**Product**
A mobile laboratory robot: it drives between benches and handles sample vials with an arm.

**Who and why**
University and contract labs want experiments to run overnight. Today people carry vials between stations.

**Handling**
- Pick 22 × 70 mm glass vials up to 600 mm in from the edge of a 900 mm high bench, parked 100 mm away.
- Hold 3.8 kg at the grip.
- Set vials into holes with 1 mm play.
- Carry four vial racks, each 205 × 135 mm, on a deck no higher than 950 mm. People also work there at a screen.

**Driving**
- 1 m/s, in aisles 1.3 m wide; close up to a bench and leave it without turning.
- Ramps of 3°; floors 3 mm out of flat under the robot.
- At most 1,100 × 820 mm with the arm stowed, and 260 kg.
- Five hours on a charge from the labs' 48 V chargers.

**Safety and environment**
- Detect a standing adult on every side, and stop.
- On power loss, keep hold of the vial and let the grip sink no more than 40 mm. One person must be able to push the arm aside.
- Splashes and solvent wipes; arm joints to IP54.

**Must fit**
- Tools to ISO 9409-1-50-4-M6.
- Our arm test stands: four M8 on a 132 mm circle.
- Screens to VESA 75.

**Business**
- 20 robots a year.
- Works cost below €45,000.
- Maker: a small machine-building shop with two fitters. All tooling together may cost €30,000.

**Design reasoning**

**What the brief comes to**

1. **Load cases.** I size for 236 kg, my sum of the pieces, although my own mass budget is 210 kg. That puts 236 × 9.81 / 4 = 579 N on a wheel. The farthest vial lies 600 + 100 mm outside the robot's flank. With fingers down, the grip hangs 166 mm beyond the wrist.

**Getting to the bench**

2. **Mecanum wheels.** Two driven wheels with castors can turn in the aisle, since the body's turning circle is 1.10 m, but they must shunt to close a sideways gap. Four steered wheels go sideways, but need eight motors. Four mecanum wheels do it with four.

3. **The arm stands at a corner.** Links of 425 and 392 mm, the wrist and the gripper reach a vial 992 mm from the arm's axis at full stretch. From the middle of a 630 mm wide cabinet the far vial is 315 + 700 = 1,015 mm away: out of reach. At the front right corner the axis is 130 mm from the flank, so 830 mm is enough. A 192 mm riser brings the shoulder within 16 mm of wrist height for that pick, where the arm reaches farthest.

4. **A gap all round for two scanners.** Two 275° scanners stand at opposite corners and look through a 79 mm gap between base and cabinet. The skirt in the gap lies inside both scanners' centres, so each sees along one side and one end. The skirt also stiffens the lid beside the four spacers that carry the cabinet.

5. **Sprung wheels.** On a rigid frame an uneven floor unloads a wheel, and sideways steering goes with it. Each wheel hangs on a milled arm, 95 mm from its pivot, with a 48 N/mm spring at 153 mm. That makes about 126 N/mm at the wheel. A floor 3 mm out of flat moves each wheel 0.75 mm and shifts 95 N of its 579 N.

6. **Wheel drive.** Pulling away at 0.5 m/s² on a 3° ramp with 3% rolling drag takes 236 × (0.5 + 0.51 + 0.29) = 307 N, or 6.9 N m a wheel. The geared servos give 23 N m lasting. With the arm stretched out, a wheel sinks an estimated 2.2 mm further into its spring and takes 579 + 2.2 × 126 = 856 N. The contact wanders up to 26 mm off the wheel's middle as each roller passes, so the outer axle bearing then carries up to 856 × (98 + 26) / 40 = 2.7 kN, and a sideways push of 400 N at the floor adds 400 × 90 / 40 = 0.9 kN: together within a 6005's static limit of about 6.5 kN.

**Base and cabinet**

7. **Welded base, framed cabinet.** The base is laser-cut S235: 2 mm skins on a 4 mm floor and bulkheads. The 19 kg battery lies on the floor and slides out through a side hatch; from above, the cabinet would have to come off first. The cabinet is a frame of 40 mm aluminium profile with steel panels. A 15 mm aluminium plate across four posts takes the riser's M10 screws. The deck has four 206 × 136 mm pockets, 2 mm deep, for the racks.

**The arm**

8. **Our own joints, in two sizes.** A complete bought arm would take a large share of the works cost. I buy gears, motors and bearings, and make the structure. Six tailored joints would need six patterns; two sizes need two. Both gears are 100:1. At 80% efficiency the motors give 1.4 × 100 × 0.8 = 112 N m and 0.25 × 100 × 0.8 = 20 N m; the gears limit the lasting torque to 108 and 11 N m.

| Axis | Needed | Lasting / peak, N m |
|---|---|---|
| Base | about 9 kg m² × 5 rad/s² = 45 | 108 / 150 |
| Shoulder | load, hand stretched out too, 3.8 × 9.81 × 1.12 = 42, arm and tool about 75 (estimate) | 108 / 150 |
| Elbow | load 3.8 × 9.81 × 0.70 = 26, plus forearm and tool | 108 / 150 |
| Wrist 1 | load at its worst lever, 305 mm: 11.4, plus tool | 11 / 28 |
| Wrist 2 | load at its worst lever, 228 mm: 8.5, plus tool | 11 / 28 |
| Wrist 3 | load at 156 mm: 5.8, plus tool | 11 / 28 |

   Fully stretched, the shoulder is over its lasting torque; in its worst pose, so is wrist 1, and wrist 2 comes close. Holding still, all stay under their peaks; lifting at 5 rad/s² would take the stretched shoulder to about 117 + 45 = 162 N m, so the controller must keep it under 33 / 9 = 3.7 rad/s² there. At the brief's farthest vial I estimate 90 N m at the shoulder. Crossed-roller bearings carry the outputs. The 86 × 4 mm upper tube sees 150 N m / 20,200 mm³ = 7 MPa, so strength does not set its size.

9. **Holding without power.** A sprung pin drops between eight teeth on each motor shaft. It catches within an eighth of a turn, which is 0.45° at the joint. Even if shoulder, elbow and all three wrists gave way at their longest levers at once, the grip would sink 0.00785 × (1,122 + 697 + 305 + 228 + 156) = 20 mm before the pins catch. With four teeth it would be 39 mm, and the stars' slip would take it past the 40 mm allowed. At full speed a pin would skip over teeth this close, so the drivers short the motor windings for the first half second after power fails, which slows the fall; for longer, it would also resist a push by hand. The toothed star slips at 1.8 N m in shoulder and elbow, or 180 N m at the output, so the arm can be forced aside. The base joint carries no weight, so its star has a spring of half the force and slips at 90 N m; that spring is left bright, to tell it from the blackened ones.

10. **A grip that centres.** Each finger has a 120° V with two rubber pads. The 2.4 N m motor drives both racks from a 7.2 mm pitch radius: 167 N each, about 88 N at the pads after friction. Four pads at a friction of 0.6 hold about 120 N, against a load of 37 N. Half the torque would hold 60 N, only 1.6 times the load: too little where liquids splash and a dropped load can hurt. The supply is too weak for a bigger motor, so the torque comes from the gear reduction, at 30 rpm. The motor's brake keeps the grip.

**Power and leads**

11. A 48 V, 40 Ah battery feeds the arm controller, a 24 V converter and, through a safety contactor, the wheel drivers. Two supply cores and a bus pair run from joint to joint through the hollow shafts. Tool and camera leads run outside the arm, strapped on with slack loops. This makes them easy to change, but software must then keep each joint within half a turn.

**Making**

- Base, panels, hatch: laser-cut, and bent where needed, with no press tools.
- Joint housings and elbow: sand-cast A356. Milling these thin shells from solid would waste most of the block. Mating faces carry 2 mm of stock.
- Wheel side plates: investment-cast A356, 160 a year in two hands. Cored bays keep the lobes from becoming thick lumps.
- Roller treads: TPU moulded over aluminium cores, 640 a year, enough for one mould.
- Shafts, flanges, tubes and riser: turned. Swing arms and gripper bodies: milled.
- Vents and handles: filament-printed. Joint caps: resin-printed.
- Bought: gears, motors, bearings, brakes' solenoids, wheel servos, battery, controllers, scanners, force sensor, camera, monitor and its arm.

**Assembly and service**

1. Weld and coat the base; fit scanners, dampers, swing arms, axles, servos and wheels.
2. Fit the electrics, battery, hatch, service panel and lid.
3. Build the cabinet and bolt it to the spacers; fit load plate and deck.
4. Build each joint with gear and output first and the motor last, from the cap end; until then the gear mesh can be seen.
5. Join the arm from the riser outward, threading the leads; fit camera, gripper and monitor.

For service, the end doors come off after four deck screws each; the rear one must also be unplugged. An output flange and its gear adapter are reamed together and must be replaced as a pair.

**Check against the brief**

Detection near the floor, which the model that follows still lacks, and the tests of wet pads and joint brakes hold up its release, as do the open points below.

- Reach: met at the farthest vial; 830 mm needed, 992 mm available. Vials at the bench's near edge need the hand turned sideways: to be tested.
- 3.8 kg: met at the pads by calculation as long as they are dry, with 120 / 37 = 3.2 times the load; wet pads are to be tested. For vials the gripper's driver is set to a quarter of the torque, about 22 N a finger. Stretched out it is for short moves only, because shoulder and wrist 1 exceed their lasting torque. Whether it must be held there for longer is to be asked of the buyer; that would take larger joints.
- 1 mm play: to be tested. The springs let the base lean as the arm reaches out, by an estimated 8 mm at the grip, so the camera must correct each pick.
- Racks and deck: met; deck at 848 mm. The screen's arm can hang over one rack and must then be swung aside by hand.
- 1 m/s: met; 150 rpm gives 1.4 m/s.
- Aisle and sideways approach: met for the body, with its 1.10 m turning circle.
- Ramp: drive torque met; stability with the arm out to be tested.
- Floor: met with the arm folded; a wheel moves 0.75 mm of the 2.8 mm that it can drop. Stretched out, missed: 2.2 + 0.75 = 2.95 mm, so a wheel can hang; the swing arm's stop hole must allow more drop.
- Size: body met, 968 mm over the handles and 729 mm over the lifting rings. A stowed arm pose is not in the model yet: as drawn, the grip stands 508 mm outside the right flank. One inside that width is to be worked out. Low scanners and edges must also stay within 1,100 × 820 mm, and the right edge must come off to free the battery hatch.
- Mass: to be weighed; 236 kg expected, above my own budget.
- Five hours: to be tested; 1,920 Wh allows 384 W on average. The charging sockets stay dead without 24 V on their pilot contacts; the buyer must say whether the labs' chargers give it.
- Detecting adults: standing, to be tested; near the floor, missed. The stopping distance from 1 m/s, also down a ramp, is to be worked out and must fit the scanners' fields. The scanners look out about 400 mm above the floor and miss anything lower, even someone who has fallen. To be worked out are a further safety scanner near the floor at each end, a pressure-sensitive edge on each flank, whose give limits the sideways speed, and their eight inputs on the safety relay, which has only two free.
- Power loss: sinking from rest within the limit by calculation; to be tested. Up to 20 mm pass until the pins catch. The joints are moving by then, so the stars slip. With the gear's friction the shoulder's star holds 180 / 0.8 = 225 N m against a load of 42 + 75 = 117 N m, and gives way by 117 × 0.00785 / (225 − 117) = 0.0085 rad, or 10 mm at the grip. The other joints add an estimated 4 mm: 34 mm in all, even before the shorted windings slow the fall. The catch at speed and the slip are still to be tested. The grip is held by its brake. With the gears' friction, pushing the arm aside takes at least 90 / 0.8 / 0.82 = 137 N at the wrist; lifting it when stretched out takes at least (225 + 75) / 0.82 = 366 N, as its own weight comes on top, which is heavy: a brake release by hand must be worked out. The base joint's weaker spring also means a longer run-on if power fails in a swing; to be tested.
- Solvent wipes and IP54: to be tested; the joints have sliding rings, gaskets and rubber bands over their seam screws, but the fixed seams rely on a close fit alone and need a sealant. Acetone would attack the ASA vents and NBR bands, so the buyer must name the solvents. Against splashes, the cabinet doors still lack seals.
- Tool, stand and screen interfaces: met; four M6 on a 50 mm circle, four 8.5 mm holes on 132 mm, M4 screws 75 mm apart.
- Works cost and tooling: not costed; both, and the two fitters' hours, must be worked out. Two joint sizes, laser-cut sheet and one roller mould serve them.

design.py (build123d, millimetres) builds the pieces and their assembly, and ends with product, the parts list, where each made piece names the folder of its shop programs. Part 1 of 5:

FILE: design.py
"""Mobile robot chemist: a mecanum base, a cabinet with a work deck, and a six-axis arm with a gripper."""
import functools
import math
from contextlib import contextmanager
from types import SimpleNamespace as Sizes

from build123d import *


# ---- Base: +x is the rear, -y the side with the service recess
BASE_L, BASE_W, BASE_LOW, BASE_TOP = 890, 620, 20, 351
SKIN, PLATE = 2, 4
IN_X, IN_Y, FLOOR_TOP, LID_TOP = BASE_L / 2 - SKIN, BASE_W / 2 - SKIN, BASE_LOW + PLATE, BASE_TOP + PLATE
ARCH_W, ARCH_TOP, ARCH_CORNER = 216, 190, 36
NOTCH_X, NOTCH_Y, NOTCH_Z = 325, 195, 285
RECESS_W, RECESS_H, RECESS_Z, RECESS_DEPTH = 276, 204, 187, 40
RAIL_W, RAIL_T = 30, 8
SIDE_SCREWS, SIDE_SCREW_Y = (-275, -120, 120, 361), 292
END_SCREWS, END_SCREW_X = (-110, 110), 424
HOIST_X, HOIST_Z, HOIST_PAD_T = 251, 324, 6
BULKHEAD_X, BULKHEAD_HOLE_Y, BULKHEAD_HOLE_Z = 175, 170, 255
PLINTH_X, PLINTH_Y, PLINTH_CORNER = 365, 250, 95
SPACER_X, SPACER_Y, SPACER_D = 344, 140, 30
TRUNK_X, TRUNK_D = -290, 50  # cable way from base to cabinet
SCANNER, SCANNER_X, SCANNER_Y, SCANNER_BOLTS = 104, 387, 252, (64, 84)
GUARD_SCREWS = ((-36, 14), (-36, 52), (0, 14))
LAMP_Y, LAMP_Z, LAMP_SCREWS, BASE_STOP_Y, BASE_STOP_Z, PLUG_Z, PLUG_HOLE = -248, 312, 86, -164, 317, 91, 50
GAUGE_Z, DOCK_Z = 150, 100
BATTERY, BATTERY_Y, STRAP_PITCH, STRAP_W, STRAP_FOOT, FOAM, FOAM_FREE = (300, 240, 200), 112, 140, 30, 20, 4, 6
BATTERY_STOP, BATTERY_PLUG, BATTERY_PLUG_AT = (200, 20, 30), (36, 16, 35), (100, 165)
COVER_W, COVER_TOP, COVER_LAP, COVER_SCREWS = 340, 250, 16, (50, 140, 225)  # the battery slides out behind this flush cover in the right side
GUARD_Y, GUARD_TOP, VALANCE = 223, ARCH_TOP + 1, 62  # mudguards
LID_OPENING, FLOOR_OPENING, CLINCH = (440, 400), (380, 330), {3: (4.2, 6.3, 1.5), 4: (5.4, 7.9, 2)}  # clinch nuts: hole, body, height
PANEL_W, PANEL_H, PANEL_SCREWS = 260, 180, (244, 164)
HMI_AT, ISOLATOR_AT, CHARGE_AT, KEY_AT = (-58, 18), (56, 38), (56, -42), (-12, -58)
PILOTS_AT = ((-102, -56), (-84, -56), (-66, -56), (-44, -56))

# ---- Wheels and suspension
WHEEL_R, WHEEL_X, WHEEL_Y, ROLLERS = 90, 324, 269, 8
ROLLER_R, ROLLER_END_R, ROLLER_L, TREAD, ROLLER_GAP = 18, 13.1, 80, 4, 1  # the barrels lie on the wheel's circle
ROLLER_BEARING, CORE_END_R = ("3800", 10, 19, 7), 10.6
ROLLER_CIRCLE, EAR_IN = WHEEL_R - ROLLER_R, ROLLER_L / 2 + ROLLER_GAP
EAR, CHEEK_IN, CHEEK_OUT, HUB_FACE, HUB_END = 7, 22, 42, 31, 38
WEB, BAY_SIDE, BAY_MOUTH, BAY_TIPS, BAY_R = 7, 6, 40, (68, 65), 3  # the plate's web is as thick as its ears, and feeds them past cored bays
POCKET_BACK, MOUTH_BEVEL = 2, 2  # a roller's pocket ends behind the roller's middle, where its mouth is bevelled to clear the tread
HUB_D, HUB_PILOT, HUB_BOLT_R, AXLE_D, JOURNAL_D, KEY, KEY_L, KEY_DEPTH, KEYWAY = 48, 28, 18.5, 20, 25, 6, 28, 3.5, 2.8
AXLE_BEARING, GEAR_PILOT, PILOT_DEPTH, LIP_D, LIP_T = ("6005", JOURNAL_D, 47, 12), 50, 5, 42, 3
SWING_Y, SWING_T, SWING_PIVOT, SWING_STOP, SWING_SPRING, BOSS_D, BOSS_END = 160, 42, -95, -58, 58, 58, 60
SWING_TOP, STOP_PLAY, DROOP_PLAY, PIVOT_D, LUG_T, LUG_PLAY, LUG_TOP, GEAR_BOLT_R = 38, 3, 1.1, 12, 10, 1.2, 34, 35
SPRING_D, SPRING_WIRE, SPRING_L, SPRING_FREE, SPRING_POCKET = 25, 4.5, 75, 81.5, 8
BEAM, BEAM_T, PEG_D, PEG_L = 40, 5, 14, 35
DAMPER_D, DAMPER_THREAD, DAMPER_L, DAMPER_ROD, DAMPER_WAY = 10, 20, 26, 3, (-6, 9)
BEAM_Z = WHEEL_R + SWING_TOP - SPRING_POCKET + SPRING_L
AXLE_IN, AXLE_OUT, AXLE_TAIL = SWING_Y + PILOT_DEPTH - WHEEL_Y, SWING_Y + BOSS_END - LIP_T - WHEEL_Y, -146
AXLE_KEYS, CENTRE_HOLE, COLLAR_R, RELIEF = (0, -128), 3.5, 15, 0.25

# ---- Cabinet and deck
CAB_L, CAB_W, CAB_LOW, CAB_TOP, CAB_FLOOR, DECK_T = 900, 630, 440, 840, 6, 8
DECK = CAB_TOP + DECK_T
SHEET, RETURN, FLANGE, DOOR_GAP = 1.5, 38, 24, 1.5
SIDE_FIXINGS, END_FIXINGS, FIXING_IN = (-400, -135, 135, 270), (-235, -100, 100, 235), 15
PROFILE, POSTS_X, POST_Y, LOAD_T, CROSS_Z, LONG_Z = 40, (-385, -195, 385), 235, 15, 785, 740
VENT, VENT_T, VENT_Y, VENT_Z, LOUVRES, FAN, FAN_T, FAN_BOLTS = 140, 9, 186, 550, 16, 120, 25, 105
BUTTON_PITCH, BUTTON_Z, PORT_Z, HANDLE_Z, HANDLE_PITCH, HANDLE_OUT = 46, 532, 589, 756, 94, 34
BACKER, INSERT_D, INSERT_L, GUARD_T = (160, 90, 6), 5, 6, 2
DOOR_SOCKET, DOOR_SOCKET_DROP, DOOR_SOCKET_BOLTS, DOOR_FLANGE, DOOR_HOOD = (96, 36, 28), 27, 110, 3, 45
DIN_X, DIN_L, RELAY, RELAY_Y, TERMINALS, TERMINALS_Y = 330, 200, (112.5, 100, 115), 42, (75, 60, 56), -56  # along the rail, across it, and high
POCKET, POCKET_DEPTH = (206, 136), 2  # each locates one of the laboratory's vial racks
POCKETS = ((292, 72), (292, 222), (42, 72), (42, 222))
CUPS, FORK_AT, STOP_BOX_AT, DECK_NOTCH_X = ((167, 160), (167, 284)), (434, 283), (302, -134), 358
KEYBOARD_AT, MOUSE_AT, GAME_PAD_AT = (-150, -222), (168, -192), (-342, -72)
VIAL_D, VIAL_H, VIAL_HELD = 22, 70, 46
TOOL_CABLE_AT, CABLE_HOLE, NOTCH_PITCH, COMB_T = (-236, 84), 24, 5.5, 6

# ---- Monitor arm
POLE_AT, POLE_D, POLE_H, COLLAR_Z, COLLAR_H = (350, -240), 33, 183, 76, 40
MONITOR_LINKS, MONITOR_RISE, KNUCKLE, MONITOR_NOSE, MONITOR_NECK, MONITOR_BACK = (260, 235), 90, (42, 48), 37, 46, 26
MONITOR_POSE = Sizes(swing=94, elbow=100, lift=9, pan=106, tilt=20)
TILT_RANGE, TILT_PIN_R = (-5, 40), 9.5
MONITOR, SCREEN, CHIN, VESA = (388, 262, 40), (344, 194), 29, 75
MONITOR_BOX, MONITOR_PLUG, MONITOR_PLUGS, WRAP_W = (240, 160, 17), (18, 9, 28), (-70, 40, 64), 12

ARM_AT, RISER_H, RISER_D, RISER_BORE, RISER_FLOOR, RISER_BOLT_R = (-295, 185), 192, (184, 156), 112, 14, 42
POSE = Sizes(base=47, shoulder=38.5, elbow=89, wrist1=50.5, wrist2=0, wrist3=0)
SHOULDER_Z, UPPER_ARM, FOREARM, WRIST_Y, WRIST_DROP, TOOL_OUT, FOREARM_Y = 162.5, 425, 392.2, 133.3, 99.7, 99.6, 7
FOOT_D, FOOT_BOLT_R, FOOT_FLANGE, FOOT_PIN_R, FOOT_RECESS = 149, 66, 12, 66, 19
UPPER_D, FORE_D, TUBE_WALL, FLARE, ELBOW_R, ELBOW_MOUTH, COLLAR_L, COLLAR_IN, COLLAR_D = 86, 74, 4, 30, 56, 70, 14, 22, 67
SEAM, SLIDE_T, RATIO, RIM_SLOPE, GASKET, GASKET_FREE, STOCK, PRINT_L, FIT = 1, 0.8, 100, 11, 1.3, 2, 2, 30, 0.02
BOARD_T, BOARD_UP, POST_THREAD, POST_HOLE, STAR_T, STAR_UP, BRAKE_ANGLE = 1.6, 16, 2.5, 2.7, 2, 3.7, 120
SOLENOID, SOLENOID_EARS, EAR_T, PLUNGER, PIN_D, PIN_STROKE, PIN_GUIDE, PIN_GAP = (15, 12, 10), 17, 1.5, (4, 8), 3, 2, (5, 16, 8), 0.5
RING_UP, RING_T, RING_STEP, SHAFT_UP, POST_STUD, POST_ANGLE, LEAD_ANGLE, MOTOR_ANGLE, HEAD_ANGLE, LEAD_HOLE = 13, 2, 8.8, 10.5, 9, 60, 330, 240, 150, 5
CLUTCH_T, CLUTCH_SPRING, PRELOAD_GAP, BUSH_WALL, BUSH_PLAY, TIE_ANGLE, RACE_LIP = 1, 1.2, 0.8, 0.5, 0.12, 80, 1.3
# A bearing's rings are up to 0.1 under their width: a clamped outer ring stands proud of its seat by more, the output's inner ring has a shim peeled to it
OUTER_NIP, NIP, SHIM, ADAPTER_PILOT, BOSS_PILOT, BOSS_SCREWS, BOSS_DOWELS = 0.15, 0.02, 0.5, 2, 1.5, 6, 3
# Plugs (length, width, height), the pitch of their poles, and the leads through the arm
SUPPLY_PLUG, SUPPLY_PITCH, SIGNAL_PLUG, SIGNAL_PITCH, SIGNAL_ENTRY, CORE_D = (18, 10.2, 5.2), 5, (4.5, 6, 6.5), 2, 5, 2.2
# Spigot and socket, with a ring of countersunk screws under a rubber band
BIG_SEAM = Sizes(name="Large", r=46, depth=14, lip=40, out=56, seat=55, band=12.5, rubber=2, screws=8, m=4, screw=16)
MID_SEAM = Sizes(name="Forearm", r=40, depth=14, lip=35, out=48, seat=47, band=12.5, rubber=2, screws=8, m=4, screw=12)
LOW_SEAM = Sizes(name="Small", r=29, depth=10, lip=24, out=37, seat=36, band=9, rubber=1.5, screws=6, m=3, screw=12)
# Joints: z runs from the output seam toward the cap, x toward the branch
LARGE = Sizes(name="Large", seam=BIG_SEAM, r=58, wall=4, axis=66, mouth=71, rim=116, top=144, crown=11, post=18,
              m=4, screws=8, clamp_r=51.5, clamp_z=5, clamp_t=4, clamp_screw=16, case_r=47.5, ring_z=27, land=41, cord=1.5, hollow=(36, 10),
              cross=(30, 45, 13), boss_r=20, boss_t=5, boss_bolt_r=15, boss_screw=(6, 25), dowel=(5, 20), adapter=4, cup=21.8, pitch_r=31.7, flat=0.8,
              spline_r=42.5, spline_t=10, spline_bolt_r=37.5, spline_screws=12, spline_screw=18, web=9.2, bearing=("6805", 25, 37, 7),
              pilot_r=32.5, floor=3, tie=(3, 35), retainer=(27, 2), retainer_bolt_r=23, retainer_screw=(2.5, 8),
              stator_r=42.5, stator_gap=9, stack=13, winding=5, air_r=30, rotor_r=25.5, tube=(16, 18), seat_r=11.5,
              case_end=96, shield=4.5, post_r=45, star=(22, 24), board_r=50, board_flat=41, board_hole=16, lead_r=34, plug_r=14,
              clutch=(12, 17), clutch_force=310, circlip=(22.9, 1.2), bush=10, lead=(2.2, 2.6, 9), stage_r=34, motor_plug=(3.5, 15), motor_hole=1.5, amps=16,
              size=25, motor="85 x 13, 48 V, 1.4 N m, 3000 rpm", rated=108, peak=150, grams=(210, 84, 126, 260, 168, 66, 300))
SMALL = Sizes(name="Small", seam=LOW_SEAM, r=38.5, wall=3.5, axis=46, mouth=52.7, rim=79, top=106, crown=8, post=8,
              m=3, screws=6, clamp_r=32.6, clamp_z=3.5, clamp_t=3, clamp_screw=12, case_r=29.5, ring_z=21, land=25, cord=1, hollow=(22, 8),
              cross=(15, 27.5, 10), boss_r=11.5, boss_t=3, boss_bolt_r=8.5, boss_screw=(3, 16), dowel=(2.5, 14), adapter=3, cup=18.5, pitch_r=17.8, flat=0.5,
              spline_r=25, spline_t=6, spline_bolt_r=22, spline_screws=6, spline_screw=12, web=6.5, bearing=("6802", 15, 24, 5),
              pilot_r=18.5, floor=2, tie=(2.5, 25), retainer=(17.5, 1.2), retainer_bolt_r=15.4, retainer_screw=(2, 5),
              stator_r=25, stator_gap=6.5, stack=8, winding=4, air_r=17.3, rotor_r=13, tube=(8, 10), seat_r=6.7,
              case_end=70.5, shield=2.5, post_r=27.25, star=(10.5, 12.5), board_r=32, board_flat=25, board_hole=10, lead_r=20.5, plug_r=11,
              clutch=(7, 10), clutch_force=90, circlip=(13.4, 1), bush=6, lead=(1.3, 1.6, 6), stage_r=21, motor_plug=(2.5, 8), motor_hole=1.1, amps=4,
              size=14, motor="50 x 8, 48 V, 0.25 N m, 3800 rpm", rated=11, peak=28, grams=(45, 18, 27, 55, 36, 21, 120))
for s in (LARGE, SMALL):
    s.cross_z = s.clamp_z + s.clamp_t
    s.cross_end = s.cross_z + s.cross[2]
    s.flange_z = s.cross_z + s.clamp_t
    s.boss_z = s.cross_end + s.adapter
    s.spline_z = s.boss_z + s.cup
    s.web_z = s.spline_z + s.spline_t
    s.web_end = s.web_z + s.web
    s.floor_top = s.web_end + s.floor
    s.front_bearing_end = s.floor_top + OUTER_NIP
    s.front_bearing_z = s.front_bearing_end - s.bearing[3]
    s.motor_r = s.case_r + 0.5
    s.stack_z = s.web_end + s.stator_gap
    s.shield_top = s.case_end + s.shield
    s.hub_end = s.cross_end - ADAPTER_PILOT
    s.rear_bearing_end = s.shield_top - 2
    s.rear_bearing_z = s.rear_bearing_end - s.bearing[3]
    s.star_z = s.shield_top + STAR_UP
    s.spring_z = s.star_z - CLUTCH_T - CLUTCH_SPRING
    s.circlip_z = s.star_z + STAR_T + CLUTCH_T
    s.tube_z = s.hollow[1] - SEAM - s.seam.depth + 2
    s.ring_bore = s.tube[1] - 0.6
    s.board_z = s.shield_top + BOARD_UP
    s.post_top = s.board_z + BOARD_T + s.post
    s.bore_r = s.clamp_r + s.m
FOOT_H = SHOULDER_Z - LARGE.axis - SEAM
ELBOW_IN = LARGE.mouth - FOREARM_Y
UPPER_L = UPPER_ARM - 2 * LARGE.mouth
FORE_L = FOREARM - ELBOW_MOUTH - SMALL.mouth - COLLAR_L
SPACER_L = WRIST_Y - FOREARM_Y - SMALL.axis - SEAM - SMALL.mouth

# ---- Tool: flange to ISO 9409-1-50-4-M6, camera and gripper
TOOL_L, SENSOR_Z, SENSOR_D, SENSOR_H, SENSOR_BOLT_R = TOOL_OUT - SMALL.axis - SEAM, 25, 40, 15, (15, 10)
ISO_D, ISO_BOLT_R, ISO_PILOT, ISO_PIN = 63, 25, 31.5, 6
SPIGOT_PLAY = 0.08  # the adapter's spigot in the flange's recess: room for the stray of both dowel holes
SENSOR_PIN, BRACKET_PIN, SOCKET_PITCH, SOCKET_SPOT = (3, 8), (4, 16), 1, (12, 0.5)
SENSOR_PLAY, DIAMOND_PLAY = 0.1, 0.03  # a round and a diamond pin locate each face of the sensor; its recesses only guide it onto them
TOOL_BOARD_D, TOOL_BOARD_HOLE, TOOL_BOARD_UP, SENSOR_FLOOR = 42, 5, 3, 4
ADAPTER_D, ADAPTER_T, ADAPTER_L, BRACKET_T, BRACKET_BOLT_R, BRACKET_DROP = 72, 11, 20, 12, 13, 20
CLAMP_D, CLAMP_T, CLAMP_SLIT, CAMERA_DROP, CAMERA, CAMERA_BOLTS = 78, 22, 2, 52, (23, 99, 23), 86
GRIP_OUT, CASE, GUIDE, COVER_T, CASE_BOLTS, CASE_SCREWS = 66, (66, 52, 58), (60, 90, 24), 3, (44, 30), (52, 40)
SHAFT_D, SHAFT_FLAT = 6, 0.5
MODULE, TEETH, RACK, RACK_L, LUG, JAW_TRAVEL = 0.8, 18, 11, 54, (7, 8, 20), 25
PITCH_R, WAY, CASE_ROOF, GUIDE_ROOF = MODULE * TEETH / 2, (RACK + 0.15, RACK + 0.15), 5, 6
FINGER_L, FINGER_T, FINGER_ROOT, FINGER_TIP, PAD_T, FINGER_SCREWS = 64, 8, 36, 16, 2, (5, 12)
VEE_W, VEE_SLOPE, PAD, PAD_Z = 15, 30, (7.2, 24), 10 - FINGER_L  # a V of 120 degrees in each finger centres the vial
VEE_DEPTH = VEE_W / 2 * math.tan(math.radians(VEE_SLOPE))

PITCH = {2: 0.4, 2.5: 0.45, 3: 0.5, 4: 0.7, 5: 0.8, 6: 1, 8: 1.25, 10: 1.5, 12: 1.75, 16: 1, 22: 1}
CLEAR = {2: 2.4, 2.5: 2.9, 3: 3.4, 4: 4.5, 5: 5.5, 6: 6.6, 8: 9, 10: 11, 12: 13}
SINK = 2.24  # head of ISO 10642, in diameters
SUNK = 0.3  # how far a countersunk head lies under its face
GRIP = 0.2  # how far rubber is drawn into the hole or the cable that it grips
JAW_OPEN = (VIAL_D / 2 - GRIP + PAD_T) / math.cos(math.radians(VEE_SLOPE)) - VEE_DEPTH - PAD_T
CUT = Mode.SUBTRACT
FLIP = Rot(180, 0, 0)
HALF_TURN = Rot(0, 0, 180)
SIDES, UP, DOWN = (-1, 1), (0, 0, 1), (0, 0, -1)


# ======== Sketches, patterns and holes
def outline(corners, plane=Plane.XY):
    """A sketch through corners (u, v); a third number chamfers that corner or, if negative, rounds it."""
    spots, runs = [Vector(c[0], c[1]) for c in corners], []
    for k, corner in enumerate(corners):
        here, size = spots[k], corner[2] if len(corner) > 2 else 0
        back, on = (spots[k - 1] - here).normalized(), (spots[(k + 1) % len(spots)] - here).normalized()
        half = math.radians(back.get_angle(on)) / 2
        leg = size if size >= 0 else -size / math.tan(half)
        middle = [here + (back + on).normalized() * (size - size / math.sin(half))] if size < 0 else []
        runs.append([here + back * leg, *middle, here + on * leg])
    edges = []
    for run, following in zip(runs, runs[1:] + runs[:1]):
        if len(run) == 3:
            edges.append(Edge.make_three_point_arc(*run))
        elif (run[1] - run[0]).length > 1e-6:
            edges.append(Edge.make_line(*run))
        if (following[0] - run[-1]).length > 1e-6:
            edges.append(Edge.make_line(run[-1], following[0]))
    return plane.location * Face(Wire(edges))


def turn(corners, at=Location(), mode=Mode.ADD):
    """Revolves corners (r, z) about the z axis of at."""
    add(at * Solid.revolve(outline(corners, Plane.XZ), 360, Axis.Z), mode=mode)


def prism(corners, start, end, plane=Plane.XY, mode=Mode.ADD):
    extrude(outline(corners, plane.offset(start)), end - start, dir=plane.z_dir, mode=mode)


def rectangle(w, h, corner=0, at=(0, 0)):
    return [(at[0] + a * w / 2, at[1] + b * h / 2, corner) for a, b in ((-1, -1), (1, -1), (1, 1), (-1, 1))]


def hexagon(flats):
    return [polar(flats / math.sqrt(3), 60 * k) for k in range(6)]


def rod(d, start, end, at=Location(), mode=Mode.ADD):
    add(at * Pos(0, 0, min(start, end)) * Solid.make_cylinder(d / 2, abs(end - start)), mode=mode)


def sleeve(inner, outer, start, end, edge=0):
    """The corners of a plain ring, by its radii."""
    return [(inner, start, edge), (outer, start, edge), (outer, end, edge), (inner, end, edge)]


def polar(r, angle):
    return r * math.cos(math.radians(angle)), r * math.sin(math.radians(angle))


def facing(origin, z, x=None):
    return Plane(origin, x_dir=x, z_dir=z).location


def circle_of(count, r, z, start=0, down=False):
    """Places on a bolt circle, looking up or down."""
    return [Pos(*polar(r, start + 360 * k / count), z) * (FLIP if down else Pos()) for k in range(count)]


def spokes(count, r, z):
    """Places round a barrel, looking outward."""
    return [Rot(0, 0, 360 * (k + 0.5) / count) * Pos(r, 0, z) * Rot(0, 90, 0) for k in range(count)]


def corners_of(w, h, z=0, down=False):
    return [Pos(x, y, z) * (FLIP if down else Pos()) for x, y, _ in rectangle(w, h)]


def row_of(pitch, angle):
    return [Pos(*polar(pitch * k, angle)) for k in (-1, 0, 1)]


def on(frame, places, lift=0):
    return [frame * place * Pos(0, 0, lift) for place in places]


TAPPED = []


def drill(places, d, depth, sink=0, tap=0, through=True, ream=False, fine=0):
    """Holes that enter at each place against its z. With tap, d is a thread of that depth; fine is its pitch, if not coarse."""
    r = (d - (fine or PITCH[d])) / 2 if tap else d / 2
    mouth = [(0, 0.3), (sink / 2 + 0.3, 0.3), (d / 2, d / 2 - sink / 2)] if sink else [(0, 0.01), (d / 2, 0.01)]
    thread = [(d / 2, -tap), (r, -tap)] if tap and not through else []
    end = [(d / 2, -depth), (0, -depth)] if through else [(r, -depth), (0, -depth - 0.6 * r)]
    bit = Solid.revolve(outline(mouth + thread + end, Plane.XZ), 360, Axis.Z)
    add([place * bit for place in places], mode=CUT)
    if tap:
        TAPPED.extend(thread_of(d, place, tap, fine=fine) for place in places)


def tap(places, m, depth, through=False):
    drill(places, m, depth if through else depth + 3 * PITCH[m], tap=depth, through=through)


def clear(places, m, depth, sunk=False):
    drill(places, CLEAR[m], depth, sink=SINK * m + 2 * SUNK if sunk else 0)


def thread_of(d, place, length, male=False, fine=0):
    return {"male": male, "d": d, "pitch": fine or PITCH[d], "from": point(place), "to": point(place, 0, 0, -length)}


def point(frame, x=0, y=0, z=0):
    return [round(v, 4) for v in (frame * Pos(x, y, z)).position]


def way(frame, x=0, y=0, z=1):
    return [round(v, 6) for v in ((frame * Pos(x, y, z)).position - frame.position).normalized()]


def open_up(places, d, depth):
    """Round openings, cut with the outline."""
    add([place * Pos(0, 0, -depth) * Solid.make_cylinder(d / 2, depth) for place in places], mode=CUT)


# ======== Base
SIDE_FACE = facing((0, -BASE_W / 2, 0), (0, -1, 0), (1, 0, 0))
END_FACE = facing((BASE_L / 2, 0, 0), (1, 0, 0), (0, 1, 0))
LID_SCREWS = [half * Pos(x, y, 0) for half in (Pos(), HALF_TURN)
              for x, y in [(x, -SIDE_SCREW_Y) for x in SIDE_SCREWS] + [(END_SCREW_X, y) for y in END_SCREWS]]
SPACERS = corners_of(2 * SPACER_X, 2 * SPACER_Y)
STRAPS = [Pos(0, BATTERY_Y + b * STRAP_PITCH / 2, FLOOR_TOP) for b in SIDES]
STRAP_SCREWS = [Pos(a * (BATTERY[0] / 2 + 4 + STRAP_FOOT / 2), 0) for a in SIDES]
BATTERY_STOPS = [Pos(0, BATTERY_Y, FLOOR_TOP) * half * Pos(0, BATTERY[1] / 2) for half in (HALF_TURN, Pos())]
STOP_SCREWS = [Pos(a * (BATTERY_STOP[0] / 2 - 20), BATTERY_STOP[1] / 2 + 2) for a in SIDES]
BATTERY_SCREWS = [p for strap in STRAPS for p in on(strap, STRAP_SCREWS)] + [p for stop in BATTERY_STOPS for p in on(stop, STOP_SCREWS)]
COVER_FACE, COVER_SCREW_X = HALF_TURN * SIDE_FACE, (COVER_W - COVER_LAP) / 2
COVER_FIXINGS = [Pos(a * COVER_SCREW_X, z) for a in SIDES for z in COVER_SCREWS]
# Bought electrics: length, width, height, and where they stand
UNITS = {"Wheel driver": ((130, 36, 100), [Pos(a * 275, b * 28, FLOOR_TOP) * Rot(0, 0, 90 - a * 90) for a in SIDES for b in SIDES]),
         "Base controller": ((120, 70, 45), [Pos(-85, -68, FLOOR_TOP)]),
         "Converter": ((120, 70, 50), [Pos(85, -68, FLOOR_TOP)]),
         "Contactor": ((56, 46, 70), [Pos(0, -131, FLOOR_TOP) * HALF_TURN]),
         "Main fuse": ((70, 30, 34), [Pos(115, -232, FLOOR_TOP)]),
         "Charge fuse": ((70, 30, 34), [Pos(10, -232, FLOOR_TOP)]),
         "Charge contactor": ((50, 40, 56), [Pos(a * 100, -131, FLOOR_TOP) * HALF_TURN for a in SIDES]),
         "Distribution block": ((220, 40, 50), [Pos(0, -182, FLOOR_TOP) * HALF_TURN]),
         "Arm controller": ((475, 423, 268), [Pos(18, 0, CAB_LOW)]),
         "Computer": ((170, 70, 190), [Pos(-290, -140, CAB_LOW) * Rot(0, 0, 90)]),
         "Router": ((110, 50, 120), [Pos(-290, 130, CAB_LOW) * Rot(0, 0, 90)])}
UNIT_FOOT, UNIT_FOOT_T = 12, 2
BASE_UNITS, CABINET_UNITS = ([name for name, (_, places) in UNITS.items() if places[0].position.Z == z] for z in (FLOOR_TOP, CAB_LOW))
LAMP_FIXINGS = on(END_FACE, [Pos(LAMP_Y + a * LAMP_SCREWS / 2, LAMP_Z) for a in SIDES])


def unit_screws(name):
    (length, width, _), places = UNITS[name]
    across = (-width / 3, width / 3) if width > 100 else (0,)
    return [place * Pos(a * (length + UNIT_FOOT) / 2, y) for place in places for a in SIDES for y in across]


def make_base_skin(service_side):
    """One side and one end of the base, bent from one blank."""
    x, y = BASE_L / 2, BASE_W / 2
    with BuildPart() as skin:
        prism([(-x, -y), (x, -y, -2 * SKIN), (x, IN_Y), (IN_X, IN_Y), (IN_X, -IN_Y, -SKIN), (-x, -IN_Y)], BASE_LOW, BASE_TOP)
        with BuildSketch(Plane(SIDE_FACE)):
            for a in SIDES:
                left, right = a * WHEEL_X - ARCH_W / 2, a * WHEEL_X + ARCH_W / 2
                add(outline([(left, 0), (right, 0), (right, ARCH_TOP, ARCH_CORNER), (left, ARCH_TOP, ARCH_CORNER)]))
            add(outline([(-x, NOTCH_Z), (-NOTCH_X, NOTCH_Z), (-NOTCH_X, BASE_TOP), (-x, BASE_TOP)]))
            with Locations(*[(a * HOIST_X, HOIST_Z) for a in SIDES]):
                Circle(CLEAR[12] / 2)
            add(outline(rectangle(RECESS_W, RECESS_H, -2, (0, RECESS_Z)) if service_side else rectangle(COVER_W, 2 * COVER_TOP, -4)))
        extrude(amount=-SKIN, mode=CUT)
        with BuildSketch(Plane(END_FACE)):
            add(outline([(NOTCH_Y, NOTCH_Z), (y, NOTCH_Z), (y, BASE_TOP), (NOTCH_Y, BASE_TOP)]))
            with Locations((0, PLUG_Z)):
                Circle(PLUG_HOLE / 2)
            with Locations((BASE_STOP_Y, BASE_STOP_Z)):
                Circle(11.2)
            with Locations((LAMP_Y, LAMP_Z)):
                Circle(4)
        extrude(amount=-SKIN, mode=CUT)
        open_up(LAMP_FIXINGS, CLINCH[3][0], SKIN)
    return skin.part


def make_base_floor():
    slot, tongue = SWING_Y - LUG_PLAY, SWING_Y + SWING_T + LUG_PLAY
    near, far, lug_end = WHEEL_X - ARCH_W / 2, WHEEL_X + ARCH_W / 2, WHEEL_X + SWING_STOP + 19
    well = [(near - 11, slot), (far, slot), (far, IN_Y), (near, IN_Y), (near, tongue + 16), (lug_end, tongue + 16), (lug_end, tongue), (near - 11, tongue)]
    with BuildPart() as floor:
        prism(rectangle(2 * IN_X, 2 * IN_Y, 3), BASE_LOW, FLOOR_TOP)
        for a in SIDES:
            for b in SIDES:
                prism([(a * x, b * y) for x, y in well], BASE_LOW, FLOOR_TOP, mode=CUT)
        tap([screw for name in BASE_UNITS for screw in unit_screws(name)], 4, PLATE, through=True)
        tap(BATTERY_SCREWS, 4, PLATE, through=True)
    return floor.part


def make_bulkhead():
    shoulder, under_rail = IN_Y - RAIL_W - 6, BASE_TOP - RAIL_T
    half = [(IN_Y, FLOOR_TOP, 6), (IN_Y, under_rail, 6), (shoulder, under_rail), (shoulder, BASE_TOP)]
    with BuildPart() as wall:
        prism(half + [(-c[0], *c[1:]) for c in reversed(half)], 0, PLATE, Plane.YZ)
        for y in (-BULKHEAD_HOLE_Y, BULKHEAD_HOLE_Y):
            prism(rectangle(130, 120, -20, (y, BULKHEAD_HOLE_Z)), 0, PLATE, Plane.YZ, CUT)
        prism(rectangle(150, 240, -20, (0, 195)), 0, PLATE, Plane.YZ, CUT)
    return wall.part


def make_side_rail():
    with BuildPart() as rail:
        prism([(-NOTCH_X, -IN_Y), (IN_X - RAIL_W, -IN_Y), (IN_X - RAIL_W, RAIL_W - IN_Y), (-NOTCH_X, RAIL_W - IN_Y)], -RAIL_T, 0)
        tap(LID_SCREWS[:len(SIDE_SCREWS)], 8, RAIL_T, through=True)
    return rail.part


def make_end_rail():
    with BuildPart() as rail:
        prism([(IN_X - RAIL_W, 3 - IN_Y), (IN_X, 3 - IN_Y), (IN_X, NOTCH_Y), (IN_X - RAIL_W, NOTCH_Y)], -RAIL_T, 0)
        tap([Pos(END_SCREW_X, y) for y in END_SCREWS], 8, RAIL_T, through=True)
    return rail.part


def make_hoist_pad():
    """Reaches the bulkhead beside it and the rail above it."""
    with BuildPart() as pad:
        prism(rectangle(2 * (HOIST_X - BULKHEAD_X - PLATE), 2 * (BASE_TOP - RAIL_T - HOIST_Z)), -HOIST_PAD_T, 0)
        open_up([Pos()], CLEAR[12], HOIST_PAD_T)
    return pad.part


PEGS = [Pos(0, b * (SWING_Y + SWING_T / 2)) for b in SIDES]


def make_spring_beam():  # steel angle
    with BuildPart() as beam:
        prism([(BEAM / 2, 0), (-BEAM / 2, 0), (-BEAM / 2, BEAM), (BEAM_T - BEAM / 2, BEAM), (BEAM_T - BEAM / 2, BEAM_T), (BEAM / 2, BEAM_T)], -IN_Y, IN_Y, Plane.XZ)
        drill(on(Pos(0, 0, BEAM_T), PEGS), PEG_D + 0.25, BEAM_T)
    return beam.part


def make_spring_peg():  # keeps the top of a spring in line, and takes its damper
    with BuildPart() as peg:
        turn([(0, -PEG_L), (PEG_D / 2, -PEG_L, 0.8), (PEG_D / 2, BEAM_T + 5, 0.5), (0, BEAM_T + 5)])
        drill([Pos(0, 0, -PEG_L) * FLIP], DAMPER_D, DAMPER_THREAD + 5, tap=DAMPER_THREAD + 2, through=False, fine=1)
    return peg.part


LUG_ROOT, LUG_TIP = BULKHEAD_X + PLATE - WHEEL_X, SWING_STOP + 15


def make_swing_lug(threaded):
    pins = [Pos(x, 0, LUG_T) for x in (SWING_PIVOT, SWING_STOP)]
    with BuildPart() as lug:
        prism([(LUG_ROOT, FLOOR_TOP - WHEEL_R, 6), (LUG_TIP, FLOOR_TOP - WHEEL_R), (LUG_TIP, LUG_TOP, -12), (LUG_ROOT, LUG_TOP)], 0, LUG_T)
        if threaded:
            tap(pins, 10, LUG_T, through=True)
        else:
            drill(pins, PIVOT_D, LUG_T, ream=True)
    return lug.part


def make_lug_bridge():
    """Closes a pair of lugs to a box, against the wheel's sideways push."""
    half = SWING_T / 2 + LUG_PLAY + LUG_T / 2
    with BuildPart() as bridge:
        prism([(LUG_ROOT, -half), (LUG_TIP - 20, -half, -3), (LUG_TIP - 20, half, -3), (LUG_ROOT, half)], LUG_TOP, LUG_TOP + PLATE)
    return bridge.part


def make_scanner_shelf():
    with BuildPart() as shelf:
        prism([(NOTCH_X, NOTCH_Y, -8), (IN_X, NOTCH_Y), (IN_X, IN_Y), (NOTCH_X, IN_Y)], NOTCH_Z - PLATE, NOTCH_Z)
        open_up(on(Pos(SCANNER_X, SCANNER_Y, NOTCH_Z), corners_of(*SCANNER_BOLTS)), CLEAR[5], PLATE)
    return shelf.part


def guard_screws(lift=0):
    reach = SCANNER / 2 + lift
    return [facing((reach, u, z), (1, 0, 0)) for u, z in GUARD_SCREWS] + [facing((u, reach, z), (0, 1, 0)) for u, z in GUARD_SCREWS]


def make_scanner_guard():
    inner, outer = SCANNER / 2, SCANNER / 2 + SKIN
    with BuildPart() as guard:
        prism([(-inner, inner), (inner, inner, -SKIN), (inner, -inner), (outer, -inner), (outer, outer, -2 * SKIN), (-inner, outer)], 1, 60)
        prism([(-24, 44), (outer, 44), (outer, 60), (-24, 60)], -24, outer, Plane.YZ, CUT)
        open_up(guard_screws(SKIN), CLEAR[4], SKIN)
    return guard.part


def make_recess_tray():
    """Open toward +z, where it is welded behind the skin."""
    w, h, deep = RECESS_W / 2 + 6, RECESS_H / 2 + 6, RECESS_DEPTH - SKIN
    with BuildPart() as tray:
        pan(w, h, deep, SKIN)
        prism(rectangle(PANEL_W - 22, PANEL_H - 30, -8), -SKIN, 0, mode=CUT)
        open_up(corners_of(*PANEL_SCREWS), CLINCH[4][0], SKIN)
    return tray.part


def channel(half, high, t):
    """The section of a bent channel: inside half width, height of the legs above the web, thickness."""
    return [(-half - t, high), (-half - t, -t, -2 * t), (half + t, -t, -2 * t), (half + t, high), (half, high), (half, 0, -t), (-half, 0, -t), (-half, high)]


def pan(w, h, high, t):
    """A sheet with all four edges bent up and relieved corners."""
    prism(channel(w, high, t), 2 * t - h, h - 2 * t, Plane.XZ)
    prism(channel(h, high, t), 2 * t - w, w - 2 * t, Plane.YZ)


def make_service_panel():
    with BuildPart() as panel:
        with BuildSketch():
            RectangleRounded(PANEL_W, PANEL_H, 4)
            with Locations(HMI_AT):
                Rectangle(119, 93, mode=CUT)
            with Locations(ISOLATOR_AT, CHARGE_AT, KEY_AT):
                Circle(11.2, mode=CUT)
            with Locations(*PILOTS_AT):
                Circle(6.1, mode=CUT)
            with GridLocations(*PANEL_SCREWS, 2, 2):
                Circle(CLEAR[4] / 2, mode=CUT)
        extrude(amount=SKIN)
    return panel.part


def make_battery_stop():
    length, foot, high = BATTERY_STOP
    with BuildPart() as stop:
        prism([(0, high), (0, 0, -2 * SKIN), (foot, 0), (foot, SKIN), (SKIN, SKIN, -SKIN), (SKIN, high)], -length / 2, length / 2, Plane.YZ)
        open_up(on(Pos(0, 0, SKIN), STOP_SCREWS), CLEAR[4], SKIN)
    return stop.part


def make_battery_hatch():
    """Lies flush in the right skin, and carries the gauge and the dock's socket."""
    half, top = COVER_W / 2 - 0.5, COVER_TOP - 0.5
    with BuildPart() as hatch:
        prism([(-half, BASE_LOW), (half, BASE_LOW), (half, top, -3.5), (-half, top, -3.5)], -SKIN, 0)
        prism(rectangle(80, 36, -2, (0, GAUGE_Z)), -SKIN, 0, mode=CUT)
        open_up([Pos(0, DOCK_Z)], 22.4, SKIN)
        open_up(COVER_FIXINGS, CLEAR[4], SKIN)
    return hatch.part


def make_hatch_rail():
    """Stands against a bulkhead behind the hatch's edge."""
    inner = COVER_W / 2 - COVER_LAP
    with BuildPart() as rail:
        prism([(inner, FLOOR_TOP), (BULKHEAD_X, FLOOR_TOP), (BULKHEAD_X, COVER_TOP + 10), (inner, COVER_TOP + 10)], -PLATE / 2, PLATE / 2)
        tap([Pos(COVER_SCREW_X, z, PLATE / 2) for z in COVER_SCREWS], 4, PLATE, through=True)
    return rail.part


def make_mudguard():
    """A hood over a wheel, with a valance on its inner side; z points down and y outward."""
    half, t = ARCH_W / 2, SKIN
    with BuildPart() as guard:
        prism(channel(half, GUARD_TOP - FLOOR_TOP, t), GUARD_Y - IN_Y, -2 * t, Plane.XZ)
        prism([(3 * t, -t), (3 * t, 0), (0, 0, -t), (0, VALANCE), (-t, VALANCE), (-t, -t, -2 * t)], 2 * t - half, half - 2 * t, Plane.YZ)
        open_up(on(Pos(WHEEL_X - SCANNER_X, SCANNER_Y - GUARD_Y), corners_of(*SCANNER_BOLTS)[2:]), 11, t)  # a key reaches the scanner's outer screws through these
    return guard.part


def make_battery_strap():
    side, top = BATTERY[0] / 2 + 0.5, BATTERY[2] + FOAM
    foot = side + SKIN + STRAP_FOOT
    inner = [(foot, 0), (side, 0, -2 * SKIN), (side, top, -SKIN)]
    outer = [(side + SKIN, top + SKIN, -2 * SKIN), (side + SKIN, SKIN, -SKIN), (foot, SKIN)]
    mirrored = [(-c[0], *c[1:]) for c in reversed(outer + inner)]
    with BuildPart() as strap:
        prism(outer + inner + mirrored, -STRAP_W / 2, STRAP_W / 2, Plane.XZ)
        open_up(on(Pos(0, 0, SKIN), STRAP_SCREWS), CLEAR[4], SKIN)
    return strap.part


def make_base_lid():
    x, y = BASE_L / 2, BASE_W / 2
    half = [(x, -y, -4), (x, NOTCH_Y), (NOTCH_X, NOTCH_Y, -4), (NOTCH_X, y)]
    with BuildPart() as lid:
        prism(half + [(-c[0], -c[1], *c[2:]) for c in half], -PLATE, 0)
        prism(rectangle(*LID_OPENING, -30), -PLATE, 0, mode=CUT)
        open_up(LID_SCREWS + SPACERS, CLEAR[8], PLATE)
        open_up([Pos(TRUNK_X, 0)], TRUNK_D, PLATE)
    return lid.part


def make_plinth():
    """Half of the skirt in the gap; its slanted corner clears a scanner."""
    x, y, c, t = PLINTH_X, PLINTH_Y, PLINTH_CORNER, SKIN
    back = t * math.tan(math.radians(22.5))
    with BuildPart() as plinth:
        prism([(c - x + 2, -y), (x, -y, -2 * t), (x, y - c, -2 * t), (x - c, y), (x - c - t / math.sqrt(2), y - t / math.sqrt(2)),
               (x - t, y - c - back, -t), (x - t, t - y, -t), (c - x + 2, t - y)], 0, CAB_LOW - CAB_FLOOR - LID_TOP - 1)
    return plinth.part


def make_cabinet_spacer():
    high = CAB_LOW - CAB_FLOOR - LID_TOP
    with BuildPart() as spacer:
        turn([(0, 0), (SPACER_D / 2, 0, 1), (SPACER_D / 2, high, 1), (0, high)])
        tap([Pos(0, 0, high), FLIP], 8, 20)
    return spacer.part


# ======== Wheels: z is the axle, outward
def roller_place(hand, k):
    return Rot(0, 0, 360 * k / ROLLERS) * Pos(ROLLER_CIRCLE, 0, 0) * Rot(-45 * hand, 0, 0)


def wheel_plate_blank(hand):
    """The lobed side plate as seen from outside, before its back is hollowed."""
    lobe = [(69, 1, -12), (84, 19, -14), (81.5, 34, -10), (73.5, 43.5, -4), (58, 43.5, -10)]
    rim = [(*tuple(Vector(x, hand * y).rotate(Axis.Z, hand * 360 * k / ROLLERS))[:2], r) for k in range(ROLLERS) for x, y, r in lobe]
    slope = (EAR_IN + EAR) * math.sqrt(2)
    steps = [outline([(x, hand * (slope - z), -r), (100, hand * (slope - z)), (100, hand * 60), (x, hand * 60)], Plane.XY.offset(z))
             for x, z, r in ((61, CHEEK_IN, 1), (48, CHEEK_OUT + 1, 13))]
    facet = Solid.make_loft([step.outer_wire() for step in steps], ruled=True)
    with BuildPart() as plate:
        prism(rim, CHEEK_IN, CHEEK_OUT)
        with PolarLocations(0, ROLLERS):
            add(facet, mode=CUT)
        turn([(57, CHEEK_OUT), (66, CHEEK_OUT - 1.6), (WHEEL_R, CHEEK_OUT - 2), (WHEEL_R, CHEEK_OUT)], mode=CUT)
        turn([(0, HUB_END), (HUB_D / 2, HUB_END, -0.8), (HUB_D / 2 + 1, CHEEK_OUT), (0, CHEEK_OUT)], mode=CUT)
    return plate.part

def hollow_wheel_plate(hand):
    """Cuts the dished back, a pocket for the end of each roller with a pad for the bearing's inner ring, and a cored bay between each two pockets."""
    seat, roof, pad, web = EAR_IN * math.sqrt(2), HUB_END, ROLLER_BEARING[1] / 2 + 1.3, CHEEK_OUT - WEB
    turn([(0, CHEEK_IN), (54, CHEEK_IN), (52, web, -3), (HUB_D / 2 + 8, web), (HUB_D / 2 + 1, HUB_FACE), (0, HUB_FACE)], mode=CUT)
    sections = [outline([(BAY_MOUTH, -hand * BAY_SIDE), (tip, -hand * BAY_SIDE, -BAY_R), (BAY_MOUTH, -hand * (BAY_SIDE + tip - BAY_MOUTH))], Plane.XY.offset(z))
                for tip, z in zip(BAY_TIPS, (CHEEK_IN, web - 0.5))]
    bay = Solid.make_loft([section.outer_wire() for section in sections], ruled=True)
    corners = [(-POCKET_BACK - MOUTH_BEVEL, CHEEK_IN), (seat - CHEEK_IN, CHEEK_IN), (seat - roof, roof), (-POCKET_BACK, roof), (-POCKET_BACK, CHEEK_IN + MOUTH_BEVEL)]
    pocket = outline([(hand * y, z) for y, z in corners], Plane.YZ.offset(56))
    room = Solid.extrude(pocket, (40, 0, 0))
    with PolarLocations(0, ROLLERS):
        add(room.fillet(0.8, [edge for edge in room.edges() if edge.center().Z > CHEEK_IN + MOUTH_BEVEL + 1]), mode=CUT)
        add(bay.fillet(BAY_R / 2, [edge for edge in bay.edges().group_by(Axis.Z)[-1] if edge.center().X > BAY_MOUTH + 1]), mode=CUT)
    for k in range(ROLLERS):
        turn([(0, ROLLER_L / 2), (pad, ROLLER_L / 2), (pad + 1.7, EAR_IN + 0.5), (0, EAR_IN + 0.5)], roller_place(hand, k))


def make_wheel_plate(hand):
    with BuildPart() as plate:
        add(wheel_plate_blank(hand))
        hollow_wheel_plate(hand)
        rod(HUB_PILOT, HUB_FACE, HUB_END, mode=CUT)
        clear(circle_of(6, HUB_BOLT_R, HUB_END), 5, HUB_END - HUB_FACE)
        clear([roller_place(hand, k) * Pos(0, 0, EAR_IN + EAR) for k in range(ROLLERS)], 5, EAR + ROLLER_GAP, sunk=True)
    return plate.part


def make_wheel_hub():  # keyway to DIN 6885
    pilot = HUB_PILOT / 2 - FIT
    half = [(AXLE_D / 2, HUB_END, 0.5), (pilot, HUB_END, 0.5), (pilot, HUB_FACE), (HUB_D / 2, HUB_FACE, 0.5)]
    with BuildPart() as hub:
        turn(half + [(c[0], -c[1], *c[2:]) for c in reversed(half)])
        prism(rectangle(AXLE_D / 2 + KEYWAY, KEY, at=(AXLE_D / 4 + KEYWAY / 2, 0)), -HUB_END, HUB_END, mode=CUT)
        for end in (Pos(), FLIP):
            tap(on(end, circle_of(6, HUB_BOLT_R, HUB_FACE)), 5, 12)
    return hub.part


def barrel(middle, end, bore):
    """The section of a barrel-shaped roller; bore lists its inside corners from top to bottom."""
    z = ROLLER_L / 2
    inside = [Vector(r, 0, h) for r, h in [(end, z), *bore, (end, -z)]]
    return Face(Wire([Edge.make_three_point_arc((end, 0, -z), (middle, 0, 0), (end, 0, z)), *[Edge.make_line(a, b) for a, b in zip(inside, inside[1:])]]))


def make_roller_core():  # seats for two bearings
    z, seat, wide = ROLLER_L / 2, ROLLER_BEARING[2] / 2 - FIT * 3 / 8, ROLLER_BEARING[3]  # N7
    half = [(seat + 0.3, z), (seat, z - 0.3), (seat, z - wide), (ROLLER_BEARING[2] / 2 - 1.5, z - wide)]
    with BuildPart() as core:
        revolve(barrel(ROLLER_R - TREAD, CORE_END_R, half + [(r, -h) for r, h in reversed(half)]), Axis.Z)
    return core.part


def roller_body(middle, end):
    return Solid.revolve(barrel(middle, end, [(0, ROLLER_L / 2), (0, -ROLLER_L / 2)]), 360, Axis.Z)


def make_roller_tread():
    with BuildPart() as tread:
        add(roller_body(ROLLER_R, ROLLER_END_R))
        add(roller_body(ROLLER_R - TREAD, CORE_END_R), mode=CUT)
    return tread.part


def make_roller_pin():
    z, journal, wide = ROLLER_L / 2, ROLLER_BEARING[1] / 2 + FIT / 8, ROLLER_BEARING[3]  # k5
    half = [(0, z), (journal, z, 0.3), (journal, z - wide), (ROLLER_BEARING[1] / 2 + 1, z - wide)]
    with BuildPart() as pin:
        turn(half + [(c[0], -c[1], *c[2:]) for c in reversed(half)])
        tap(on(Pos(), [Pos(), FLIP], z), 5, 11)
    return pin.part


def make_axle():  # keyways to DIN 6885, groove to DIN 471
    seat, journal, groove = AXLE_D / 2 - FIT / 2, JOURNAL_D / 2 + FIT / 4, AXLE_IN - 1.5
    near, far = AXLE_IN + AXLE_BEARING[3], AXLE_OUT - AXLE_BEARING[3]
    waist = [(journal, near), (journal - RELIEF, near + 2), (journal - RELIEF, far - 2), (journal, far)]
    with BuildPart() as axle:
        turn([(0, AXLE_TAIL + CENTRE_HOLE), (CENTRE_HOLE * math.tan(math.radians(30)), AXLE_TAIL), (seat, AXLE_TAIL, 1), (seat, AXLE_IN - 4.5), (journal, AXLE_IN - 4.5, 0.5), (journal, groove), (11.95, groove), (11.95, AXLE_IN),
              (journal, AXLE_IN), *waist, (journal, AXLE_OUT), (COLLAR_R, AXLE_OUT, 0.5), (COLLAR_R, -HUB_END - 8, 1), (13, -HUB_END - 8), (13, -HUB_END, 0.3), (seat, -HUB_END),
              (seat, HUB_END - 1, 1), (0, HUB_END - 1)])
        with BuildSketch(Plane.YZ.offset(AXLE_D / 2 - KEY_DEPTH)):
            with Locations(*[(0, z) for z in AXLE_KEYS]):
                SlotOverall(KEY_L, KEY, rotation=90)
        extrude(amount=KEY, mode=CUT)
        tap([Pos(0, 0, HUB_END - 1)], 8, 18)
    return axle.part


# At rest each spring gives 315 N, 510 N at the wheel, which is a quarter of the sprung weight: the wheel can then drop 2.8 mm and rise 4.9, at 126 N/mm.
# The stretched, loaded arm moves it by 2.2 at most, and a floor that is 3 mm out of true shifts 95 N of a wheel's 580
SWING_RANGE = [round(math.degrees(play / (SWING_STOP - SWING_PIVOT)), 1) for play in (-DROOP_PLAY, STOP_PLAY - DROOP_PLAY)]


def make_swing_arm(up):
    """Carries a wheel on two 6005 bearings; x runs away from the pivot, z outward, and up is +1 or -1 along y."""
    tip, seat = SWING_SPRING + 18, (AXLE_BEARING[2] - FIT) / 2
    shape = [(SWING_PIVOT - 17, -17, -14), (SWING_STOP - 4, -17, -20), (-34, -SWING_TOP, -20), (34, -SWING_TOP, -20), (tip, 8, -12),
             (tip, SWING_TOP, -4), (-34, SWING_TOP, -20), (SWING_STOP - 4, 17, -20), (SWING_PIVOT - 17, 17, -14)]
    with BuildPart() as arm:
        prism([(x, up * y, r) for x, y, r in shape], 0, SWING_T)
        rod(BOSS_D, SWING_T, BOSS_END)
        turn([(0, 0), (GEAR_PILOT / 2 + 0.5, 0), (GEAR_PILOT / 2, 0.5), (GEAR_PILOT / 2, PILOT_DEPTH), (seat, PILOT_DEPTH), (seat, BOSS_END - LIP_T),
              (LIP_D / 2, BOSS_END - LIP_T), (LIP_D / 2, BOSS_END), (0, BOSS_END)], mode=CUT)
        rod(SPRING_D + 1, -SPRING_POCKET, 0, facing((SWING_SPRING, up * SWING_TOP, SWING_T / 2), (0, up, 0)), CUT)
        drill([Pos(SWING_PIVOT, 0, SWING_T)], PIVOT_D + 2, SWING_T, ream=True)
        drill([Pos(SWING_STOP, up * (DROOP_PLAY - STOP_PLAY / 2), SWING_T)], PIVOT_D + STOP_PLAY, SWING_T)
        clear(circle_of(4, GEAR_BOLT_R, SWING_T, 45), 5, SWING_T)
    return arm.part


def make_bearing_spacer():
    wide = AXLE_BEARING[3]
    with BuildPart() as spacer:
        turn(sleeve(LIP_D / 2, AXLE_BEARING[2] / 2 - 0.1, PILOT_DEPTH + wide, BOSS_END - LIP_T - wide, 0.3))
    return spacer.part


def make_axle_sleeve():
    """Lies between the inner rings, so that the axle is pressed in against the inboard one and not through the balls; its rib keeps it in line until then."""
    start, end, bore = PILOT_DEPTH + AXLE_BEARING[3], BOSS_END - LIP_T - AXLE_BEARING[3], JOURNAL_D / 2 + 0.15
    middle, rib = (start + end) / 2, LIP_D / 2 - 0.4
    with BuildPart() as piece:
        turn([(bore, start, 0.3), (COLLAR_R, start, 0.3), (COLLAR_R, middle - 5), (rib, middle - 5, 0.5), (rib, middle + 5, 0.5), (COLLAR_R, middle + 5), (COLLAR_R, end, 0.3), (bore, end, 0.8)])
    return piece.part


def make_suspension_spring():
    with BuildPart() as spring:
        turn(sleeve(SPRING_D / 2 - SPRING_WIRE, SPRING_D / 2, 0, SPRING_L))
    return spring.part


# ======== Cabinet
CAB_SIDE = facing((0, -CAB_W / 2, 0), (0, -1, 0), (1, 0, 0))
CAB_END = facing((CAB_L / 2, 0, 0), (1, 0, 0), (0, 1, 0))
SIDE_NUTS = [Pos(x, FIXING_IN - CAB_W / 2) for x in SIDE_FIXINGS]
END_NUTS = [Pos(CAB_L / 2 - FIXING_IN, y) for y in END_FIXINGS]
SIDE_HOLES, DOOR_PINS = (on(Pos(), nuts) + on(HALF_TURN, nuts) for nuts in (SIDE_NUTS, END_NUTS))
PANEL_NUTS = SIDE_HOLES + DOOR_PINS
POSTS = [Pos(x, b * POST_Y) for x in POSTS_X for b in SIDES]
POST_FEET = [Pos(0, 0, CAB_LOW - CAB_FLOOR) * place * FLIP for place in POSTS]
DECK_SCREWS = [Pos(x, y) for x in POSTS_X for y in (-130, -20)]  # clear of the rack pockets
RISER_BOLTS = on(Pos(*ARM_AT), circle_of(4, RISER_BOLT_R, 0, 45))
ROW = [(k - 1.5) * BUTTON_PITCH for k in range(4)]
VENTS = [Pos(b * VENT_Y, VENT_Z) for b in SIDES]
HANDLE_SCREWS = [Pos(b * HANDLE_PITCH / 2, 0) for b in SIDES]
DOOR_SOCKET_SCREWS = [Pos(b * DOOR_SOCKET_BOLTS / 2, 0) for b in SIDES]
DOOR_SOCKET_PLACE = CAB_END * Pos(0, HANDLE_Z - DOOR_SOCKET_DROP, -SHEET - BACKER[2]) * FLIP
DIN_SCREWS = [Pos(DIN_X, b * (DIN_L / 2 - 10), CAB_LOW) for b in SIDES]
POST_H = CAB_TOP - LOAD_T - CAB_LOW
CROSS_L, LONG_L, SLOT_CORE, SLOT_LIP = 2 * POST_Y - PROFILE, POSTS_X[2] - POSTS_X[1] - PROFILE, 6.75, 4


def make_cabinet_floor():
    with BuildPart() as floor:
        prism(rectangle(CAB_L - 2, CAB_W - 2, -3), CAB_LOW - CAB_FLOOR, CAB_LOW)
        prism(rectangle(*FLOOR_OPENING, -30, tuple(UNITS["Arm controller"][1][0].position)[:2]), CAB_LOW - CAB_FLOOR, CAB_LOW, mode=CUT)
        open_up(on(Pos(0, 0, CAB_LOW), SPACERS), CLEAR[8], CAB_FLOOR)
        open_up(on(Pos(0, 0, CAB_LOW), SIDE_HOLES), CLEAR[4], CAB_FLOOR)
        open_up([Pos(TRUNK_X, 0, CAB_LOW)], TRUNK_D, CAB_FLOOR)
        clear(POST_FEET, 8, CAB_FLOOR, sunk=True)
        tap([screw for name in CABINET_UNITS for screw in unit_screws(name)] + DIN_SCREWS + on(Pos(0, 0, CAB_LOW), DOOR_PINS), 4, CAB_FLOOR, through=True)
    return floor.part


def frame_section():
    """A 40 x 40 aluminium profile with four 8 mm slots."""
    h = PROFILE / 2
    side = [(h, -h, -2), (h, -4.1), (h - SLOT_LIP, -4.1), (h - SLOT_LIP, -10), (h - 7, -10), (7.5, -4.5), (7.5, 4.5), (h - 7, 10), (h - SLOT_LIP, 10), (h - SLOT_LIP, 4.1), (h, 4.1)]
    return [(*tuple(Vector(c[0], c[1]).rotate(Axis.Z, 90 * k))[:2], *c[2:]) for k in range(4) for c in side]


def make_frame_member(length, post=False):
    with BuildPart() as member:
        prism(frame_section(), 0, length)
        rod(SLOT_CORE, 0, length, mode=CUT)
        drill([Pos(0, 0, length), FLIP], 8, 27, tap=23, through=False)
        if post:
            drill([facing((0, PROFILE / 2, CROSS_Z - CAB_LOW), (0, 1, 0)), facing((PROFILE / 2, 0, LONG_Z - CAB_LOW), (1, 0, 0))], 7, PROFILE)  # for the key
    return member.part


def make_load_plate():
    left, right = POSTS_X[0] - PROFILE / 2, POSTS_X[1] + PROFILE / 2
    with BuildPart() as plate:
        prism(rectangle(right - left, 2 * POST_Y + 80, -10, ((left + right) / 2, 0)), -LOAD_T, 0)
        open_up([Pos(*ARM_AT), Pos(*TOOL_CABLE_AT)], CABLE_HOLE, LOAD_T)
        clear(POSTS[:4], 8, LOAD_T, sunk=True)
        tap(RISER_BOLTS, 10, LOAD_T, through=True)
        tap(DECK_SCREWS[:4], 5, LOAD_T, through=True)
    return plate.part


def make_deck_bearer():
    with BuildPart() as bearer:
        prism(rectangle(PROFILE, 2 * POST_Y + PROFILE, at=(POSTS_X[2], 0)), -LOAD_T, 0)
        clear(POSTS[4:], 8, LOAD_T, sunk=True)
        tap(DECK_SCREWS[4:], 5, LOAD_T, through=True)
    return bearer.part


def panel_flanges(face, half_length, nuts, gap=0):
    """The web of a white panel with its top and bottom flanges, and their holes."""
    high = (CAB_TOP - CAB_LOW - gap) / 2
    section = Plane(face * facing((0, CAB_TOP - high, -SHEET), (1, 0, 0), (0, -1, 0)))
    prism(channel(high - SHEET, FLANGE, SHEET), -half_length, half_length, section)
    open_up(on(Pos(0, 0, CAB_TOP), nuts), CLINCH[4][0], 2 * high)


def make_side_panel():
    x, y = CAB_L / 2, CAB_W / 2
    with BuildPart() as panel:
        panel_flanges(CAB_SIDE, x - FLANGE - 6, SIDE_NUTS)
        prism([(u, v + SHEET - y, *r) for u, v, *r in channel(x - SHEET, RETURN - SHEET, SHEET)], CAB_LOW + 2 * SHEET + 1, CAB_TOP - 2 * SHEET - 1)
        for a in SIDES:
            strip = [(a * (x - FLANGE - 4), -y), (a * x, -y, -2 * SHEET), (a * x, RETURN - y), (a * (x - SHEET), RETURN - y), (a * (x - SHEET), SHEET - y, -SHEET), (a * (x - FLANGE - 4), SHEET - y)]
            prism(strip, CAB_LOW, CAB_TOP)
        prism(rectangle(22, 40, -3, (DECK_NOTCH_X, 27 - y)), CAB_TOP - SHEET, CAB_TOP, mode=CUT)
    return panel.part
